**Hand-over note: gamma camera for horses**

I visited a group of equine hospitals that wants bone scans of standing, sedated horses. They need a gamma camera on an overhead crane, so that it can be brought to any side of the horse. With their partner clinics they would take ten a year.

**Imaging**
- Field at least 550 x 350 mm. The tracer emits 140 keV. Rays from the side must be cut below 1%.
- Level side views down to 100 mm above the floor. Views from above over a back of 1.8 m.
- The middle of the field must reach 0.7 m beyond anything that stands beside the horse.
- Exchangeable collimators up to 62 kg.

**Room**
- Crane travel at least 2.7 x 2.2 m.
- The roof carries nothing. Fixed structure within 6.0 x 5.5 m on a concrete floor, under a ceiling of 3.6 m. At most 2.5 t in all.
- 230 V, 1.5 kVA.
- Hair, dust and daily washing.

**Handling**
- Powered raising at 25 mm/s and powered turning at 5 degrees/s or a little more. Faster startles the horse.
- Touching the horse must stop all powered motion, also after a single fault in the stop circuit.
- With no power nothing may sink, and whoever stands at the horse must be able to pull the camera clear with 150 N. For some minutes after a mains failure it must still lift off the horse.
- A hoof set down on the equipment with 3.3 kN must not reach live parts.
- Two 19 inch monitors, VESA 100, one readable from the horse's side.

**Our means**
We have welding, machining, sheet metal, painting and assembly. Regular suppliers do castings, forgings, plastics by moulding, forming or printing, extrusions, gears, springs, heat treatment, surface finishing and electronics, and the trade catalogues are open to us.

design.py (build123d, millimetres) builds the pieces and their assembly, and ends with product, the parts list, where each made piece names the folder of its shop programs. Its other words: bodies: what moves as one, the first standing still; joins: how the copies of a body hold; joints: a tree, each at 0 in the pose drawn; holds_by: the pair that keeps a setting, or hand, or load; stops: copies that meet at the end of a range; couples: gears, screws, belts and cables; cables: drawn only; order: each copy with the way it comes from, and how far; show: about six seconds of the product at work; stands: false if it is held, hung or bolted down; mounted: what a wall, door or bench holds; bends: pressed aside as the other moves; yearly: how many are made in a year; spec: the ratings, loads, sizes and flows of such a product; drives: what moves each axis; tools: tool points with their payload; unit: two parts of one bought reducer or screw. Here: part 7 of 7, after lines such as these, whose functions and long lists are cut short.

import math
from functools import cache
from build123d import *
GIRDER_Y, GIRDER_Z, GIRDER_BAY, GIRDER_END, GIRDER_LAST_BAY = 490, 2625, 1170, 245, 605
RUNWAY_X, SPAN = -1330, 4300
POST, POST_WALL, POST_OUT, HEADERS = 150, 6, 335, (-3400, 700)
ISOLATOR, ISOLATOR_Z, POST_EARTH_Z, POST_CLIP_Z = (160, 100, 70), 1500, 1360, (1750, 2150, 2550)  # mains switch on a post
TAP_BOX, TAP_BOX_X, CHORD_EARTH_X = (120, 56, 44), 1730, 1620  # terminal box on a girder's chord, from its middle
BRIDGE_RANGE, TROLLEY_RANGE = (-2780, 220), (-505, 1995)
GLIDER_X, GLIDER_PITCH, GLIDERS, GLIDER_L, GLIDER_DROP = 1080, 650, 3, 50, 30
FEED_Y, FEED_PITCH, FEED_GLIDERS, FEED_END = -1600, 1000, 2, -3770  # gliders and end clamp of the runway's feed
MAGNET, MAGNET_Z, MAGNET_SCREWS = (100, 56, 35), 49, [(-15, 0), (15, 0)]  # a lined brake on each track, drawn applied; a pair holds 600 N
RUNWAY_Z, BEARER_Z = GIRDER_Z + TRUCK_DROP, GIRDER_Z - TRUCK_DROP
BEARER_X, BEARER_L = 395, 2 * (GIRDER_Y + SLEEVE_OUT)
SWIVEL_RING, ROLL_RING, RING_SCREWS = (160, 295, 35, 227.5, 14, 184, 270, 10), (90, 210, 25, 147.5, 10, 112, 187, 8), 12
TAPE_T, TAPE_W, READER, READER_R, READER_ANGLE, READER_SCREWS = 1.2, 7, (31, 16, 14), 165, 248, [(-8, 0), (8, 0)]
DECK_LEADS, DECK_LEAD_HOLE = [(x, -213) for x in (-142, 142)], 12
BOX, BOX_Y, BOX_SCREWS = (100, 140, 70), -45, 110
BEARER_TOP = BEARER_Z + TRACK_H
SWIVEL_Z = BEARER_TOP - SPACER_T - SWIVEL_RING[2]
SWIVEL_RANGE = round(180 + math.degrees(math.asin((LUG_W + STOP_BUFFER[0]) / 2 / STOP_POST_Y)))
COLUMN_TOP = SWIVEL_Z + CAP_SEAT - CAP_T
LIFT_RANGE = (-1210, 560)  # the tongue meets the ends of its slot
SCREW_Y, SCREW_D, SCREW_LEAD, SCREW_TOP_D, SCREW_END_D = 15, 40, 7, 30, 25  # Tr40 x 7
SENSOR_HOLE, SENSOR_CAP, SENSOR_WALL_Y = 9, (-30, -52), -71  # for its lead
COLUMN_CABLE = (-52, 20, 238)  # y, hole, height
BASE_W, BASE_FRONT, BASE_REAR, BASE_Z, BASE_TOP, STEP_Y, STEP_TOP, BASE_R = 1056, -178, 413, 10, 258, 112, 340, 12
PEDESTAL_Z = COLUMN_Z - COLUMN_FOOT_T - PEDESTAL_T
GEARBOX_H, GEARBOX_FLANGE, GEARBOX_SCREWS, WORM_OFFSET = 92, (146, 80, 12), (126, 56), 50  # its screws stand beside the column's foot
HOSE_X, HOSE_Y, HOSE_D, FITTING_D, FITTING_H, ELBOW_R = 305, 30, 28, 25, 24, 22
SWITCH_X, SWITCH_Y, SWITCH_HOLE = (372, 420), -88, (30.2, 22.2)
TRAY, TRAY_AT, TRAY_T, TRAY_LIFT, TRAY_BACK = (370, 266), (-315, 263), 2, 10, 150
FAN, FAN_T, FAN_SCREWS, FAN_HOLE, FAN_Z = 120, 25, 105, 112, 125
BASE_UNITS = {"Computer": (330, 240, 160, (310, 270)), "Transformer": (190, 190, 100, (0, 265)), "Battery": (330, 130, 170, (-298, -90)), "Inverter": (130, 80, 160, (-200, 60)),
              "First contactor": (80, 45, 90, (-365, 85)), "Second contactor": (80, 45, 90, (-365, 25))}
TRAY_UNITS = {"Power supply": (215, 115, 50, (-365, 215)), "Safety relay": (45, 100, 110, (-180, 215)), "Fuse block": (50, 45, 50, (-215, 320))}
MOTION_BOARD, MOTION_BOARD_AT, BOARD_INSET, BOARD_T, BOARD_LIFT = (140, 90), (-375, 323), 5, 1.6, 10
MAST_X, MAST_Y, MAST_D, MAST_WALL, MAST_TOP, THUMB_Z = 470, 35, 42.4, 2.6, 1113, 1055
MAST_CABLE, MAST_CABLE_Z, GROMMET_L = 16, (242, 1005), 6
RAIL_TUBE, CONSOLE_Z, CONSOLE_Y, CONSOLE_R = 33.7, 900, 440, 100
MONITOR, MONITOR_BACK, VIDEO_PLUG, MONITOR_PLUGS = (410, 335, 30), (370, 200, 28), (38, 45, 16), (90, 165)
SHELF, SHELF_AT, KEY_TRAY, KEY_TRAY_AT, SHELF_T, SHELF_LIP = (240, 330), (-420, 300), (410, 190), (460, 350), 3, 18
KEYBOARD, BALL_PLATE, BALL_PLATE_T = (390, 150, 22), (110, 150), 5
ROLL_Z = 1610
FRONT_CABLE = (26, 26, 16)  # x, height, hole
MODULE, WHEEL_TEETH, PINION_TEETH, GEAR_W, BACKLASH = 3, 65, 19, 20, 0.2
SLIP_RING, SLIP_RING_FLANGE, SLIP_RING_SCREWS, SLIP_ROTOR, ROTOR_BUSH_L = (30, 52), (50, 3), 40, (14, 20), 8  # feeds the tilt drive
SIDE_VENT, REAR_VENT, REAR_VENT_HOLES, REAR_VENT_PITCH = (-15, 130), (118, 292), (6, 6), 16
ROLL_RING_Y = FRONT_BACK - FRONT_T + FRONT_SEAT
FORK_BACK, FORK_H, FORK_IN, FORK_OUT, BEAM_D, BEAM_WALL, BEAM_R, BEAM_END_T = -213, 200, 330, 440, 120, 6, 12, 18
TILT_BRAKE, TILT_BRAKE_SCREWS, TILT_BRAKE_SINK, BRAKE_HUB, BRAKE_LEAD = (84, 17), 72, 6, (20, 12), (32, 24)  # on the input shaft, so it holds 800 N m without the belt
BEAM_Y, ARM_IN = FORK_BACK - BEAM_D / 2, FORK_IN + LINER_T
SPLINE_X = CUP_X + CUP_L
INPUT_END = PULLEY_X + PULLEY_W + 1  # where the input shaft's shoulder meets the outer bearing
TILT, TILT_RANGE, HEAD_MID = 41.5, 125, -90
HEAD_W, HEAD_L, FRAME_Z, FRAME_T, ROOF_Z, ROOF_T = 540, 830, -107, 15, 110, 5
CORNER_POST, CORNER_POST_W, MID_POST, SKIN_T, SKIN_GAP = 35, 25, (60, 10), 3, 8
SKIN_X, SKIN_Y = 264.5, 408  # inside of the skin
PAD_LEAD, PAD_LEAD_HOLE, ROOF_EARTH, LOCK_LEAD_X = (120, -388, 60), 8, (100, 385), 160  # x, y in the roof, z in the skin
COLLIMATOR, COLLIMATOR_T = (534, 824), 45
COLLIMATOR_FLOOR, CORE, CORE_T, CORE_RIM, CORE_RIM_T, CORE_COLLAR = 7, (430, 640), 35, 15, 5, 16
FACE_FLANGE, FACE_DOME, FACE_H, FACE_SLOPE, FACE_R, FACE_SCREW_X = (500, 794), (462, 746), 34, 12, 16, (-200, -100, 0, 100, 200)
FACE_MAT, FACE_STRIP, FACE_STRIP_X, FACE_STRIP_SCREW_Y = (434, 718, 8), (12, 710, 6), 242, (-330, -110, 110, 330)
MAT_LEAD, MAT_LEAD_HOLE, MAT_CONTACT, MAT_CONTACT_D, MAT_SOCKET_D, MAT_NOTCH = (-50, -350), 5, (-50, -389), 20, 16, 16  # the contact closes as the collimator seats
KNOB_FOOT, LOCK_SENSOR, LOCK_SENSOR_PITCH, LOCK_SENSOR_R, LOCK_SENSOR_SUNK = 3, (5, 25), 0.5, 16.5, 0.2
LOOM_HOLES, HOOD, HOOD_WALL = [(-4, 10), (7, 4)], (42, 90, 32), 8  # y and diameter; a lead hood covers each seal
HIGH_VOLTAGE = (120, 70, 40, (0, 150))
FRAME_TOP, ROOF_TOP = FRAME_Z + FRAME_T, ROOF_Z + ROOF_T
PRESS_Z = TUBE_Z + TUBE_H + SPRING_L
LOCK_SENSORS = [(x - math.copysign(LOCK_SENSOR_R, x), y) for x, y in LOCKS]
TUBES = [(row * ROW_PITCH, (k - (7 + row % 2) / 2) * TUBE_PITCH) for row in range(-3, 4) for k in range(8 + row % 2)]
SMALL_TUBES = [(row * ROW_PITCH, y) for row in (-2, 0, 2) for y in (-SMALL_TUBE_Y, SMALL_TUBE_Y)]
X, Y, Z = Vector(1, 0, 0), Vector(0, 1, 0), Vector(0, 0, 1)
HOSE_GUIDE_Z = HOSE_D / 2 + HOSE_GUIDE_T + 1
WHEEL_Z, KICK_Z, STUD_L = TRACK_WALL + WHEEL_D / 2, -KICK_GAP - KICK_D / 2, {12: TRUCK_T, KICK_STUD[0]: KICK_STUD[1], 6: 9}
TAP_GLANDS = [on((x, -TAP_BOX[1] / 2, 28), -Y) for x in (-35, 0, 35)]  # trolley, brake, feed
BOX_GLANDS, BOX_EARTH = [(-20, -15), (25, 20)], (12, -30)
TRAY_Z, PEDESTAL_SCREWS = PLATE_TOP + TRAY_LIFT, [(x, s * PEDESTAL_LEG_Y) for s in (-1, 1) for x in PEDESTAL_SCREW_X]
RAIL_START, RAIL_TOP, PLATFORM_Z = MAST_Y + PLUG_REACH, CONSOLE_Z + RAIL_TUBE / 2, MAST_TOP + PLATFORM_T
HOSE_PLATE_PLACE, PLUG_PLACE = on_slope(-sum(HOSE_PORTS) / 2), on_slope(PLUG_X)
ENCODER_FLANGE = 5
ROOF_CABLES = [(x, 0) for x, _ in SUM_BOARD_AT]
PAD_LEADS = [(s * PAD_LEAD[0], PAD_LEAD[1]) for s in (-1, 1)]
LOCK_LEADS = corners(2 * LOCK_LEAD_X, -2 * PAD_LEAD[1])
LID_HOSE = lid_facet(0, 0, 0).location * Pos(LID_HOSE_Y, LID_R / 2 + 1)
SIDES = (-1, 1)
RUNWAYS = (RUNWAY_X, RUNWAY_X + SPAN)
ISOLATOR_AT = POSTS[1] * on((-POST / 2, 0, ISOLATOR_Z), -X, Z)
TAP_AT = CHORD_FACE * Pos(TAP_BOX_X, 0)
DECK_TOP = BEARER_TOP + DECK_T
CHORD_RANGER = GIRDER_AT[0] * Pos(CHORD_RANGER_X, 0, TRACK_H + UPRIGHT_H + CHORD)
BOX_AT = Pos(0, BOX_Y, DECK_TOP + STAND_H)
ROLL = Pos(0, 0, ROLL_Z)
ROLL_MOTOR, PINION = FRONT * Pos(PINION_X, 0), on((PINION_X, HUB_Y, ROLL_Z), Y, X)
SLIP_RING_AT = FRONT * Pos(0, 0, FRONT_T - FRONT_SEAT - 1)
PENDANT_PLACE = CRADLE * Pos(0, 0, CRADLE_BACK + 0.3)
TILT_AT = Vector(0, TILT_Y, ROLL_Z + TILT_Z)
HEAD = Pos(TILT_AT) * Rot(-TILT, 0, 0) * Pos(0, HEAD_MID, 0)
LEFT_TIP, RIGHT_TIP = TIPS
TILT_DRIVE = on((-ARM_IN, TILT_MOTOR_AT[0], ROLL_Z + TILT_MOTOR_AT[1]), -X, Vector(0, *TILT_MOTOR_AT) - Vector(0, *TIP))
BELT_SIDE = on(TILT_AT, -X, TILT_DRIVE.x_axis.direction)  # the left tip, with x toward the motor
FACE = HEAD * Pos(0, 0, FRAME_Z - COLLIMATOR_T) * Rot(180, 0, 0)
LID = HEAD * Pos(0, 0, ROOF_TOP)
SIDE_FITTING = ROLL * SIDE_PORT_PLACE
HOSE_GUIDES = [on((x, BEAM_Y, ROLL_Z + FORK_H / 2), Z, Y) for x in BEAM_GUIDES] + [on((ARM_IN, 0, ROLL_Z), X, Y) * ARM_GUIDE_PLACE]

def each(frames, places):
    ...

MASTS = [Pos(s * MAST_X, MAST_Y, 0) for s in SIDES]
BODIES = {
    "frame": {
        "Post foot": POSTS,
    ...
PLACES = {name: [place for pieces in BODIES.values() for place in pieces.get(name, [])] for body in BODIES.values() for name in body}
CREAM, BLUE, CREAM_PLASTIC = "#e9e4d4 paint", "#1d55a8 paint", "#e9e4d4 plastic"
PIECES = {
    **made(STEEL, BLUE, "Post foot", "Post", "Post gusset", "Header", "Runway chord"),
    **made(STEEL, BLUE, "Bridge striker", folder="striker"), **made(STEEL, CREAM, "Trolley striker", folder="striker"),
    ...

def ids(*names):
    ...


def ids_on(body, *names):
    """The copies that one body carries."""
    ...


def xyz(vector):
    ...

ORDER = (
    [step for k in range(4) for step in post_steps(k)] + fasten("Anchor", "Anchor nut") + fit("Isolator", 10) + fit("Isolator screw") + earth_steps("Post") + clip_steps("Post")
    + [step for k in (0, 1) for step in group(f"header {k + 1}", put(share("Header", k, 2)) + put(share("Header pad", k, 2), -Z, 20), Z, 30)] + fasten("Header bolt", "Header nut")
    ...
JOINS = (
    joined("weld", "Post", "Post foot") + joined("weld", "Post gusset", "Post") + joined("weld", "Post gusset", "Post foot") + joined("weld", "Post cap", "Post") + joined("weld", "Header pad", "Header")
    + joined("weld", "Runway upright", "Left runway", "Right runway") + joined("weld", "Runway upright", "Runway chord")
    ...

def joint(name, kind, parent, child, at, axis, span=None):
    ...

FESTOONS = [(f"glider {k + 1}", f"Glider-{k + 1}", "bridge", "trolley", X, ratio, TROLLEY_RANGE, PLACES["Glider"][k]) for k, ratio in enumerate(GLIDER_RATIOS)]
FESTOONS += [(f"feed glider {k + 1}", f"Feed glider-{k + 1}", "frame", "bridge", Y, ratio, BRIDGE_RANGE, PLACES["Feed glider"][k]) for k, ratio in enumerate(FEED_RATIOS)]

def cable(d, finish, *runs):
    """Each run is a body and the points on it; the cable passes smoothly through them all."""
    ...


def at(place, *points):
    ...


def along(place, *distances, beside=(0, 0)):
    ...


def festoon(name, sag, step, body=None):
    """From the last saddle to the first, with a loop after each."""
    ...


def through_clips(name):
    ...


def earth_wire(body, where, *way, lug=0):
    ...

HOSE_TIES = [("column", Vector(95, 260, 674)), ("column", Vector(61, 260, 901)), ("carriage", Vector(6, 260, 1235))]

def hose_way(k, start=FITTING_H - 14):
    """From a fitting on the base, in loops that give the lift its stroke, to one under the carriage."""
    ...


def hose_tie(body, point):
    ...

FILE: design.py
def head_hose_way(start):
    """It is clamped on beam and arm, and slides nowhere: a loop of 1250 from the carriage's side serves the roll alone, and a bow of 800 from the arm to the lid the tilt alone.
    That bow stands outward, away from the gap between head and arm; with the nose right down it lies round the arm's tip."""
    left, right, arm = [at(guide, *[(0, y, HOSE_GUIDE_Z) for y in (15, -15)]) for guide in HOSE_GUIDES]
    return [("carriage", *at(SIDE_FITTING, (ELBOW_R + start, 0, 5 + ELBOW_R), (ELBOW_R + 80, 0, 5 + ELBOW_R)), (-285, -135, 1385), (-365, -200, 1355), (-480, -275, 1300)),
            ("fork", (-590, -315, 1305), (-615, -280, 1420), (-505, -200, 1570), (-425, -188, 1660), (-395, -220, 1732), (-347, -266, 1737), *left, (-200, BEAM_Y, 1750), (-130, BEAM_Y, 1794), (30, BEAM_Y, 1831), (116, BEAM_Y, 1790),
             (187, BEAM_Y, 1750), *right, (340, -288, 1730), (380, -350, 1730), (385, -450, 1728), *arm, (402, -660, 1735), (452, -725, 1735), (510, -780, 1735), (550, -855, 1745)),
            ("head", (555, -930, 1775), (520, -978, 1830), (455, -980, 1885), (380, -955, 1922), *along(LID * LID_HOSE, FITTING_H + 14, start))]


# A brake's lead passes under the track that its truck runs in, inside the track that the truck carries: outward, along, and up from that track's underside
BRAKE_LEAD_WAY = [(-78, 0, -10), (-55, 0, 27), (40, 0, 35), (135, 0, 35), (178, 0, 65), (160, -35, 145), (85, -80, 160), (58, -MAGNET[0] / 2, 153)]


def bridge_brake_lead(k):
    """The left one first passes through the chord."""
    s, x, side = SIDES[k], RUNWAYS[k], (65, -58)[k]
    chord = [(2650, -560, 2800), (2790, -540, 2850), (2795, -495, 2885), *[(x, -GIRDER_Y, 2885) for x in (2730, 2400, 800, -800, -1110)], (-1165, -465, 2850), (-1200, -425, 2740)]
    end = [(-88, side, 15), (-84, side / 2, -22), *BRAKE_LEAD_WAY]
    return cable(5, BLACK, ("bridge", *along(TAPS[1], 10, 50), *[chord, [(2700, -565, 2740)]][k], *[(x + s * u, y - GIRDER_Y, GIRDER_Z + z) for u, y, z in end]))


def far_brake_lead():
    """Its bow at the bearer's end lets the truck float."""
    end = [(-92, 75, 127), (-66, 65, 105), (-80, 60, 15), (-84, 30, -22), *BRAKE_LEAD_WAY]
    return cable(5, BLACK, ("trolley", *at(BOX_AT, (0, 0, 12), (0, 0, -40)), (0, 60, 2740), (-160, 290, 2660), *[(x - BEARER_X, GIRDER_Y + u, BEARER_Z + z) for u, x, z in end]))


def through_deck(x, y):
    """From the junction box down through a grommet in the deck."""
    s = math.copysign(1, x)
    return [*at(BOX_AT, (0, 0, 12), (0, 0, -30)), (s * 35, -85, 2800), (s * 95, -140, 2730), (x - s * 4, y + 8, 2665), (x, y, DECK_TOP), (x, y, BEARER_TOP - 4)]


def on_top(name, x=0, y=0):
    size = (BASE_UNITS | TRAY_UNITS)[name]
    return PLACES[name][0].position + Vector(x, y, size[2])


def lead(d, start, *way, body="column", rise=30):
    """A lead between two terminals that look up."""
    *middle, end = way
    return cable(d, BLACK, (body, start, Vector(start) + Z * rise, *middle, Vector(end) + Z * rise, end))


LOOM_ENDS = [(x + 10 * s, y + 4, -32) for s, (x, y) in zip(SIDES, ROOF_CABLES)]


def tube_lead(x, y):
    """High voltage and anode signal, from a tube's base to the loom of the front or the rear half."""
    stem, end = Vector(x, y, PRESS_Z + 8 - ROOF_TOP), Vector(LOOM_ENDS[y > 0])
    bend = Vector(x, y, end.Z) + (end - stem).normalized() * 8
    return cable(1.5, BLACK, ("head", *at(LID, stem, bend, end)))


def lock_lead(sensor, hole):
    """From a lock's sensor up through the roof, to the plug of the head's cable."""
    (u, v), (x, y), end = sensor, hole, -LOCK_SENSOR_SUNK - LOCK_SENSOR[1]
    way = at(LID, (u, v, end), (u, v, end - 12), ((u + x) / 2, y, end - 40), (x, y, end - 5), (x, y, 0), (x - 5, 0.97 * y, 20), (0.8 * x, 0.8 * y, 45), (0.6 * x, -215, 60))
    return cable(3, BLACK, ("head", *way, *SUM_PLUG(1, -45)[::-1]))


def up_mast(k):
    return at(MASTS[k], (0, 60, MAST_CABLE_Z[0] - 2), (0, 18, MAST_CABLE_Z[0]), (0, -2, 275), (0, 0, 330), (11, -2, 820), (11, -2, 920), (3, -3, 975), (0, 18, MAST_CABLE_Z[1]))


def to_monitor(k):
    """Video cable and supply; they part where they leave the mast."""
    start = [on_top("Computer", -40 + 60 * k, -90), (300 + 40 * k, 170, 225)] + [[(150, 135, 222), (-100, 140, 222), (-400, 140, 232)], [(440, 140, 236)]][k]
    loop = at(MASTS[k], *[[(-10, 70, 1010), (-75, 75, 1050), (-112, 20, 1100)], [(15, 70, 1020), (80, 75, 1060), (112, -10, 1100)]][k])
    plug = lambda x, *drops: at(PLACES["Monitor"][k], *[(x, -MONITOR_BACK[1] / 2 - drop, -MONITOR_BACK[2] / 2) for drop in drops])
    return [cable(7, BLACK, ("column", *start, *up_mast(k), *loop, *plug(MONITOR_PLUGS[0], VIDEO_PLUG[1] + 15, VIDEO_PLUG[1]))),
            cable(4, BLACK, ("column", up_mast(k)[-1], *loop[:2], *plug(MONITOR_PLUGS[1], 70, 30, 0)))]


def to_stop_button(k):
    start = [on_top("Safety relay", 12, 10 * k), (-168, 200, 195)] + [[(-280, 150, 220), (-400, 150, 230)], [(-60, 140, 215), (200, 130, 230), (430, 135, 232)]][k]
    way = [[(-462, 80, 1000), (-440, 98, 950), (-432, 112, 875), (-424, 150, 852)], [(462, 80, 1000), (440, 98, 950), (432, 125, 890), (425, 300, 878), (300, 385, 870), (125, 390, 850)]][k]
    return cable(4, BLACK, ("column", *start, *up_mast(k), *way, *along(PLACES["Stop button"][k], -55, -40)))


BLACK, PALE = "black rubber", "#cfc8a8 plastic"
GLANDS, TAPS = [BOX_AT * Pos(x, y, BOX[2]) for x, y in BOX_GLANDS], each([TAP_AT], TAP_GLANDS)
CAP_FITTING, DOWN_COLUMN = PLACES["Cap fitting"][0], [(0, COLUMN_CABLE[0], z) for z in (2480, 1400, 380)] + [(-5, COLUMN_CABLE[0], 275), *[(x, *COLUMN_CABLE[::2]) for x in (-36, -56)]]
ARCH = [("trolley", *along(GLANDS[0], 20, 70), (-80, -60, 3115), (-170, -60, 3152), (-250, -60, 3105), (-245, -58, 2930), (-110, -50, 2780)), ("column", *along(CAP_FITTING, 110, FITTING_H - 10))]
RUNWAY_FEED = [("frame", *at(ISOLATOR_AT, (ISOLATOR[0] / 2, 0, 35), (ISOLATOR[0] - 30, 0, 30)), *through_clips("Post clip"), (3200, HEADERS[0] - 60, 2660), (3100, -3700, 2660), (3010, -3870, 2685)),
               *festoon("Feed clamp", 310, -Y * FEED_PITCH, "frame"), *festoon("Feed glider", 310, -Y * FEED_PITCH), ("bridge", (2780, -720, 2520), *along(TAPS[2], 130, 10))]
GIRDER_FEED = [("bridge", *along(TAPS[0], 10, 130), (2535, -552, 2520), (2545, -535, 2330), (2470, -505, 2300)), *festoon("Glider", 225, X * GLIDER_PITCH),
               ("trolley", (660, -470, 2470), (570, -370, 2560), (470, -305, 2635), *through_clips("Deck clip"), (165, -293, 2643), (115, -280, 2680), (90, -190, 2880), (70, -70, 3050), *along(GLANDS[1], 70, 20))]
BOARD_TOP = TRAY_Z + TRAY_T + BOARD_LIFT + BOARD_T + 8
MOTION_PLUGS = {"24 V": (-55, -34), "Outputs": (-15, -34), "Bus": (35, -34), "Inputs": (35, 34)}
board_plug = lambda name, x=0: Vector(MOTION_BOARD_AT[0] + MOTION_PLUGS[name][0] + x, MOTION_BOARD_AT[1] + MOTION_PLUGS[name][1], BOARD_TOP)
SUM_PLUG = lambda k, y: at(PLACES["Summing board"][k], (0, y, BOARD_T + 8), (0, y, 40))
TO_SLIP_RING = at(ROLL, (130, 60, 110), (110, -70, 35), (62, -108, 22), (36, -122, 25), *[(FRONT_CABLE[0], y, FRONT_CABLE[1]) for y in (-140, -158)], (20, -170, 20), (10.6, -174, 10.6))
FROM_SLIP_RING = along(SLIP_RING_AT, SLIP_RING[1] + SLIP_ROTOR[1], SLIP_RING[1] + SLIP_ROTOR[1] + 18)
INTO_ARM = lambda s: at(ROLL, (s * 35, BEAM_Y + 5, 0), (s * 72, BEAM_Y, 0), (s * 130, BEAM_Y, 0), (s * 280, BEAM_Y, 0), (s * 356, BEAM_Y, 0), (s * 388, -300, 0), (s * 395, -360, 0), (s * 395, -410, 10))

# Rails. 230 V, 7 A, with its earth: isolator and fuse, festoons, terminal and junction box, the column's duct, fuse block, transformer, battery unit, the two lit switches. One switch feeds the inverter
# (lift motor 550 W and its brake) and the 24 V supply, the other computer and monitors; so for five minutes after a mains failure the pendant still drives the head clear, one axis at a time.
# 24 V, 25 A: supply, fuse block, the two contactors in series, left hose, roll gear motor (12 A peak) and, by the slip ring, tilt gear motor (6 A peak), each with its own driver and brake output;
# the tilt's also frees the brake on the input shaft. Unswitched, it feeds safety controller, motion board and range sensors, and by the right hose and the head's hose the lock sensors, the summing
# boards (5 V made on board) and the 1 kV module for the tubes. The motion board's RS-485 bus reaches computer, inverter, gear motors, encoders, range sensors and pendant; its outputs run the fans and,
# through a contact of the safety controller, apply the track and swivel brakes (4 A), by pairs of the festoon's cable.
# The three stop buttons, face mat, nose pads and load ring lie in the controller's two channels: it opens both contactors and the inverter's safe torque off, and the brakes of lift, roll and tilt close.
# It also cuts the track and swivel brakes, which open without current. So after a stop, a press on mat or nose pad, or with no power at all, whoever stands at the horse pulls the head clear by its handles,
# with about 110 N; these axes are level, and their own friction keeps them where they are left. After a touch the motors only drive away from it.
# The four lock sensors and the mat's contact are inputs of the controller too: with a collimator seated and any lock open, roll and tilt stay off and the lift only creeps, for the change on the cart.
# From the range sensors and the encoders of swivel, lift, roll and tilt, the computer ends each driven move 50 short of crane, column, base and floor. It applies the track and swivel brakes above
# 0.3 m/s, and when the head comes within 150 of a post, runway or girder; from that speed the bridge stops in 90.
CABLES = [
    cable(11, BLACK, *RUNWAY_FEED), cable(11, BLACK, *GIRDER_FEED),
    cable(HOSE_D, CREAM_PLASTIC, *ARCH),
    cable(11, BLACK, *ARCH, ("column", *DOWN_COLUMN, (-95, -40, 232), (-124, 60, 222), (-128, 200, 215), (-190, 310, 170), on_top("Fuse block", 15, -10))),
    lead(8, on_top("Fuse block", 15, 10), (-130, 310, 170), on_top("Transformer", -55, -25)),
    lead(5, on_top("Safety relay", -12, 40), (-300, 270, 160), board_plug("Outputs", 8), rise=20),
    lead(5, on_top("Safety relay", 12, 40), (-190, 285, 190), on_top("Fuse block", -15, -12), rise=20),
    lead(5, on_top("Computer", -130, 60), (0, 375, 200), (-200, 280, 195), board_plug("Bus", 5), rise=20),
    earth_wire("frame", "Post", *at(ISOLATOR_AT, (-105, 0, 16), (-ISOLATOR[0] / 2, 0, 25))),
    earth_wire("bridge", "Girder", *at(TAP_AT, (-75, 0, 18), (-TAP_BOX[0] / 2, 0, 24))),
    earth_wire("trolley", "Deck", (60, 20, 2690), *at(BOX_AT, (5, 3, -40), (5, 3, 12))),
    cable(3, "#9ab818 plastic", ("trolley", *along(BOX_AT, BOX[2] - 20, BOX[2] + 20, BOX[2] + 60, beside=BOX_EARTH), (40, -80, 3045), (70, -70, 3050))),  # the feed's earth core
    earth_wire("column", "Base", (122, 350, 90), (80, 320, 150), on_top("Transformer", 45, 35)),
    earth_wire("column", "Base", (-480, 340, 270), (-380, 360, 290), (-420, 200, 290), (-300, 180, 285), (-240, 350, 270), (-90, 320, 200), on_top("Transformer", -45, 35), lug=1),  # long enough to lift the cover
    earth_wire("head", "Roof", *at(LID, (70, 260, 30), (HIGH_VOLTAGE[0] / 2, HIGH_VOLTAGE[3][1] + 20, 20))),
    far_brake_lead(),
    cable(4, BLACK, ("trolley", *at(BOX_AT, (0, 0, 12), (0, 0, -40)), (-30, 70, 2730), (-170, 250, 2665), *at(PLACES["Range sensor"][1], (0, -70, 20), (0, 4, 20)))),
    cable(4, BLACK, ("bridge", *along(TAPS[1], 10, 50), (2620, -555, 2805), *at(CHORD_RANGER, (0, -70, -40), (0, -50, 15), (0, 4, 20)))),
    cable(5, BLACK, ("trolley", *through_deck(*DECK_LEADS[0])[:4], (-300, -300, 2690), (-385, -410, 2725), *at(PLACES["Trolley brake"][0], (0, MAGNET[1] / 2, 20)))),
    bridge_brake_lead(0), bridge_brake_lead(1),
    *[cable(5, BLACK, ("trolley", *through_deck(x, y), (x + s * 11, y + 11, BEARER_TOP - 28))) for s, (x, y) in zip(SIDES, DECK_LEADS)],
    cable(3, BLACK, ("trolley", *through_deck(*DECK_LEADS[0]), (-125, -214, 2600), (-85, -195, 2606), *at(PLACES["Swivel reader"][0], (READER[0] / 2, 0, -READER[2] / 2)))),
    cable(4, BLACK, ("column", (-12.5, -12.5, 2583), (-22, -32, 2592), *[(*SENSOR_CAP, z) for z in (2586, 2574, 2540, 2400, 1400, 380)], (-24, -54, 262),
                     *[(x, SENSOR_WALL_Y, COLUMN_CABLE[2]) for x in (-34, -45, -56)], (-88, -58, 220), (-105, -10, 216), (-135, 70, 212), (-160, 160, 200), on_top("Safety relay", 12, -25))),
    cable(8, BLACK, ("column", (SWITCH_X[1] + 6, SWITCH_Y + 4, BASE_TOP - 22), (422, -55, 208), (405, 60, 218), (398, 140, 226), on_top("Computer", 85, -90))),
    cable(6, BLACK, ("column", (SWITCH_X[0] + 8, SWITCH_Y, BASE_TOP - 22), (sum(SWITCH_X) / 2, SWITCH_Y, 212), (SWITCH_X[1] - 8, SWITCH_Y, BASE_TOP - 22))),
    cable(8, BLACK, ("column", (SWITCH_X[0] - 6, SWITCH_Y - 4, BASE_TOP - 22), (335, -125, 205), (200, -128, 224), (-70, -126, 226), (-125, -70, 222), (-160, 20, 228), on_top("Inverter", 30))),
    cable(8, BLACK, ("column", (SWITCH_X[1], SWITCH_Y - 4, BASE_TOP - 22), (385, -125, 200), (200, -118, 213), (-90, -116, 213), (-160, -105, 232), on_top("Battery", 95))),
    lead(8, on_top("Battery", 45, 40), (-225, -20, 236), (-140, 125, 238), (-60, 185, 215), on_top("Transformer", -20, -55), rise=25),
    lead(8, on_top("Inverter", -40), (-300, 130, 215), on_top("Power supply", 70, -30)),
    cable(10, BLACK, ("column", on_top("Inverter", 50, 25), (-125, 110, 228), (-40, 150, 210), (110, 140, 185), (170, 115, 150), (170, 77, PEDESTAL_Z - GEARBOX_H / 2))),
    lead(6, on_top("Power supply", 90, 20), (-250, 290, 140), on_top("Fuse block", -15, 12), rise=20),

    lead(6, on_top("Fuse block", 0, -12), (-205, 280, 185), on_top("Safety relay", -10, 20), rise=20),
    lead(5, on_top("Power supply", -60, 45), board_plug("24 V") + Z * 62, board_plug("24 V"), rise=20),
    cable(4, BLACK, ("column", board_plug("Outputs"), board_plug("Outputs") + Z * 30, (-385, 340, 110), (TRAY_AT[0] - FAN / 2 - 10, 378, 100), (TRAY_AT[0] - FAN / 2, 384, 90))),
    lead(5, board_plug("Bus", -5), (-300, 280, 175), (-245, 150, 225), on_top("Inverter", -20, 25), rise=20),
    lead(5, board_plug("Inputs"), (-290, 330, 160), on_top("Safety relay", 0, 35), rise=20),
    to_stop_button(0), to_stop_button(1),
    lead(5, on_top("Safety relay", 10, -42), (-178, 130, 215), on_top("Inverter", 10, 25), rise=20),
    lead(4, on_top("Safety relay", -10, -42), (-260, 150, 185), (-330, 125, 165), on_top("First contactor", 0, 10), rise=20),
    lead(4, on_top("First contactor", 0, -10), on_top("Second contactor", 0, 10), rise=20),
    lead(6, on_top("Fuse block", -5, 0), (-290, 230, 150), (-335, 140, 150), on_top("First contactor", 25), rise=20),
    lead(6, on_top("First contactor", -25), on_top("Second contactor", -25), rise=25),
    cable(5, BLACK, ("column", on_top("Safety relay", 0, -12), (-170, 190, 200), (100, 135, 212), (245, 120, 212), (285, 50, 216)), *hose_way(1, start=-12),
          ("carriage", *at(ROLL, (-8, 190, 174), (26, 186, 170)), *along(ROLL * PLUG_PLACE, -24, -12))),
    *to_monitor(0), *to_monitor(1),
    cable(4, BLACK, ("column", (KEY_TRAY_AT[0], KEY_TRAY_AT[1] - KEYBOARD[1] / 2, RAIL_TOP + 14), (445, 240, 945), (462, 120, 975), (MAST_X, MAST_Y + MAST_D / 2 - 2, MAST_CABLE_Z[1] - 4))),
    cable(4, BLACK, ("column", (48, CONSOLE_Y, RAIL_TOP + 14), (120, 420, 928), (KEY_TRAY_AT[0] - KEYBOARD[0] / 2, 400, RAIL_TOP + 14))),
    cable(HOSE_D, PALE, *hose_way(0)), cable(HOSE_D, PALE, *hose_way(1)), cable(HOSE_D, PALE, *head_hose_way(FITTING_H - 14)),
    *[hose_tie(*tie) for tie in HOSE_TIES],
    cable(10, BLACK, ("column", on_top("Second contactor", 25), (-335, 26, 160), (-HOSE_X, HOSE_Y, 212)), *hose_way(0, start=-12),
          ("carriage", *at(ROLL, (-75, 185, 188), (-110, 130, 195), (-130, 30, 170), (-136, -50, 165)))),
    cable(7, BLACK, ("carriage", *at(ROLL, (-136, -50, 150), (-115, 0, 200), (-110, 120, 250), (-90, 205, 218), (0, 222, 215), (60, 218, 210), (110, 170, 165)), *TO_SLIP_RING)),
    cable(7, BLACK, ("fork", *FROM_SLIP_RING, *INTO_ARM(-1), *at(TILT_DRIVE, (240, 8, 42), (200, 8, 34)))),
    cable(3, BLACK, ("fork", *at(BELT_SIDE, (*BRAKE_LEAD, FORK_OUT), (*BRAKE_LEAD, INPUT_END), (42, 25, 425), (70, 26, 423), (150, 28, 420), (240, 20, 416), (325, 8, 412), (335, 8, 402)))),
    cable(10, BLACK, ("column", on_top("Computer", 60, -100), (366, 160, 212), (350, 120, 220), (318, 55, 218)), *hose_way(1, start=-12),
          ("carriage", *at(ROLL, (-40, 190, 192), (-105, 180, 170), (-135, 115, 125), (-172, 30, 40), (-197, -30, -20), (-194, -85, -57)), *at(SIDE_FITTING, (0, 0, -12), (0, 0, 5), (6.5, 0, 20.5))), *head_hose_way(0),
          ("head", *along(LID * LID_HOSE, -30), *at(LID, (150, -110, 60)), *SUM_PLUG(1, -45)[::-1])),
    cable(5, BLACK, ("fork", *FROM_SLIP_RING, *INTO_ARM(1), *at(ROLL, (400, -700, 50)), *at(RIGHT_TIP, (70, 20, 405), (55, 20, SPLINE_X + ENCODER_FLANGE)))),
    cable(5, BLACK, ("head", *SUM_PLUG(1, -30), *SUM_PLUG(0, -45)[::-1])),
    cable(5, BLACK, ("head", *SUM_PLUG(0, -30), *at(LID, (-120, -100, 70), (-60, 100, 75), (-30, HIGH_VOLTAGE[3][1], HIGH_VOLTAGE[2])))),
    *[cable(10, BLACK, ("head", *SUM_PLUG(k, 45), *at(LID, (x, -75, 32), (x, -48, 14), (x, -18, 15), *[(x, LOOM_HOLES[0][0], z) for z in (0, -13)], LOOM_ENDS[k]))) for k, (x, _) in enumerate(ROOF_CABLES)],
    *[cable(4, "#b02018 plastic", ("head", *at(LID, (x / 3, HIGH_VOLTAGE[3][1] - HIGH_VOLTAGE[1] / 2, 25), (0.9 * x, 75, 16), (x, 45, 12), (x, 17, 12), *[(x, LOOM_HOLES[1][0], z) for z in (0, -13)], LOOM_ENDS[k])))
      for k, (x, _) in enumerate(ROOF_CABLES)],
    cable(3, BLACK, ("head", *at(HEAD, *[(*MAT_LEAD, FRAME_Z - COLLIMATOR_T + z) for z in (-FACE_H, -10, COLLIMATOR_FLOOR)], (MAT_LEAD[0], -360, -137), (MAT_LEAD[0], MAT_CONTACT[1] + MAT_CONTACT_D / 2, -137)))),
    cable(3, BLACK, ("head", *at(HEAD, *[(*MAT_CONTACT, z) for z in (FRAME_TOP, ROOF_Z - 30, ROOF_TOP)]), *at(LID, (-50, -376, 18), (-20, -290, 35)), *SUM_PLUG(1, -45)[::-1])),
    *[cable(3, BLACK, ("head", *at(HEAD, (x, -SKIN_Y - SKIN_T, PAD_LEAD[2]), (x, y - 10, PAD_LEAD[2] + 1), (x, y, PAD_LEAD[2] + 18), (x, y, ROOF_Z)), *at(LID, (x, y + 10, 18), (x, -290, 35)), *SUM_PLUG(1, -45)[::-1])) for x, y in PAD_LEADS],
    *[lock_lead(*ends) for ends in zip(LOCK_SENSORS, LOCK_LEADS)],
    *[tube_lead(x, y) for x, y in TUBES + SMALL_TUBES],
    cable(4, BLACK, ("carriage", *at(ROLL, (-136, -52, 180), (-170, 40, 230), (-190, 200, 270), (-REAR_VENT[0] - FAN / 2, 238, 270)))),
    cable(5, BLACK, ("carriage", *along(ROLL * PLUG_PLACE, -12, -24), *at(ROLL, (52, 205, 205), (30, 222, 222), (-40, 215, 222), (-100, 190, 230), (-120, 100, 235), (-136, -52, 190)))),
    cable(13, BLACK, ("carriage", *at(PENDANT_PLACE, (0, -18, 12), (0, -120, 16), (10, -620, 20), (45, -720, 20), (80, -620, 20), (92, -260, 22)), *along(ROLL * PLUG_PLACE, 75, 44))),  # coiled cord
]

product = {
    "name": "Equine gamma camera on an overhead crane",
    "yearly": 10,
    "pieces": PIECES,
    "bodies": {body: ids_on(body, *names) for body, names in BODIES.items() if "gliders" not in body} | {name: [copy] for name, copy, *_ in FESTOONS},
    "joins": JOINS,
    "joints": [
        joint("bridge", "slide", "frame", "bridge", (RUNWAY_X, 0, RUNWAY_Z + WHEEL_Z), Y, BRIDGE_RANGE) | {"holds_by": ["Bridge brake-1", "Left runway-1"]},
        joint("trolley", "slide", "bridge", "trolley", (0, -GIRDER_Y, GIRDER_Z + WHEEL_Z), X, TROLLEY_RANGE) | {"holds_by": ["Trolley brake-1", "Near girder-1"]},
        joint("swivel", "hinge", "trolley", "column", (0, 0, SWIVEL_Z + SWIVEL_RING[2] / 2), Z, (-SWIVEL_RANGE, SWIVEL_RANGE)) | {"holds_by": ["Swivel brake-1", "Swivel outer ring-1"]},
        joint("lift", "slide", "column", "carriage", (0, 0, ROLL_Z), Z, LIFT_RANGE),
        joint("roll", "hinge", "carriage", "fork", (0, ROLL_RING_Y - ROLL_RING[2] / 2, ROLL_Z), Y, (-180, 180)),
        joint("tilt", "hinge", "fork", "head", TILT_AT, X, (TILT - TILT_RANGE, TILT + TILT_RANGE)),
        joint("lift screw", "hinge", "column", "lift screw", (0, SCREW_Y, COLUMN_TOP), Z),
        joint("roll pinion", "hinge", "carriage", "roll pinion", ROLL_MOTOR.position, Y),
        joint("wave generator", "hinge", "fork", "wave generator", TILT_AT - X * INPUT_END, X),
        joint("tilt motor", "hinge", "fork", "tilt motor", TILT_DRIVE.position - X * 34, X),
        *[joint(name, "slide", parent, name, place.position, axis, [ratio * v for v in span]) for name, _, parent, _, axis, ratio, span, place in FESTOONS],
    ],
    "stops": [
        *[{"joint": "bridge", "at": BRIDGE_RANGE[k % 2], "between": [f"Bridge striker-{striker}", f"Runway buffer-{k + 1}"]} for k, striker in enumerate((2, 3, 5, 8))],
        *[{"joint": "trolley", "at": TROLLEY_RANGE[k % 2], "between": [f"Trolley striker-{striker}", f"Girder buffer-{k + 1}"]} for k, striker in enumerate((1, 6, 4, 7))],
        {"joint": "swivel", "at": -SWIVEL_RANGE, "between": ["Column cap-1", "Stop buffer-1"]},
        {"joint": "swivel", "at": SWIVEL_RANGE, "between": ["Column cap-1", "Stop buffer-1"]},
        *[{"joint": "lift", "at": end, "between": ["Tongue-1", "Column-1"]} for end in LIFT_RANGE],
    ],
    "bends": [["Slot seal-1", copy] for copy in ids("Tongue", "Tongue screw")],  # only the tongue touches the lip: the screws lie inside it
    "couples": [
        {"follows": "lift screw", "drive": "lift", "ratio": -360 / SCREW_LEAD, "between": ["Lift screw-1", "Lift nut-1"], "unit": True},
        {"follows": "roll pinion", "drive": "roll", "ratio": -WHEEL_TEETH / PINION_TEETH, "between": ["Roll pinion-1", "Roll wheel-1"]},
        {"follows": "wave generator", "drive": "tilt", "ratio": -160, "between": ["Wave generator-1", "Flexspline-1"], "unit": True},
        {"follows": "tilt motor", "drive": "wave generator", "between": ["Small pulley-1", "Large pulley-1"], "belt": "Belt-1"},
        *[{"follows": name, "drive": drive, "ratio": ratio, "cable": True} for name, _, _, drive, _, ratio, *_ in FESTOONS],
    ],
    "drives": [
        {"joint": "lift", "by": ["Lift gearmotor-1", "Lift gearmotor sleeve-1"], "rated": 6500, "peak": 11000, "speed": 25, "brake": True},
        {"joint": "roll", "by": ["Roll gearmotor-1", "Roll gearmotor shaft-1"], "rated": 585, "peak": 900, "speed": 5, "brake": True},
        {"joint": "tilt", "by": ["Tilt gearmotor-1", "Tilt gearmotor shaft-1"], "rated": 294, "peak": 450, "speed": 6, "brake": True},  # its driver limits the peak to what the gear bears
    ],
    "tools": [{"on": "Face mat-1", "at": xyz((FACE * Pos(0, 0, FACE_H + FACE_MAT[2])).position), "payload_kg": 20}],  # beyond the collimator that is drawn, which weighs 42 kg
    "cables": CABLES,
    "order": ORDER,
    "show": [
        {"move": {"tilt": 0, "trolley": 900, "bridge": -900}, "seconds": 1.5},
        {"move": {"tilt": TILT, "lift": 300, "swivel": -40}, "seconds": 1.5},
        {"move": {"tilt": -48.5, "lift": -700, "trolley": 1500, "swivel": -90}, "seconds": 2},
        {"move": {"roll": 90, "lift": -400}, "seconds": 1.5},
        {"move": {"roll": 0, "tilt": 0, "lift": 0, "swivel": 0, "trolley": 0, "bridge": 0}, "seconds": 2},
    ],
    "stands": False,
    "mounted": ids("Post foot", "Anchor"),
    "spec": {"grams": 2063000, "volts": 230, "watts": 1500, "mates": [[copy, "VESA 100"] for copy in ids("Monitor holder")]},
}
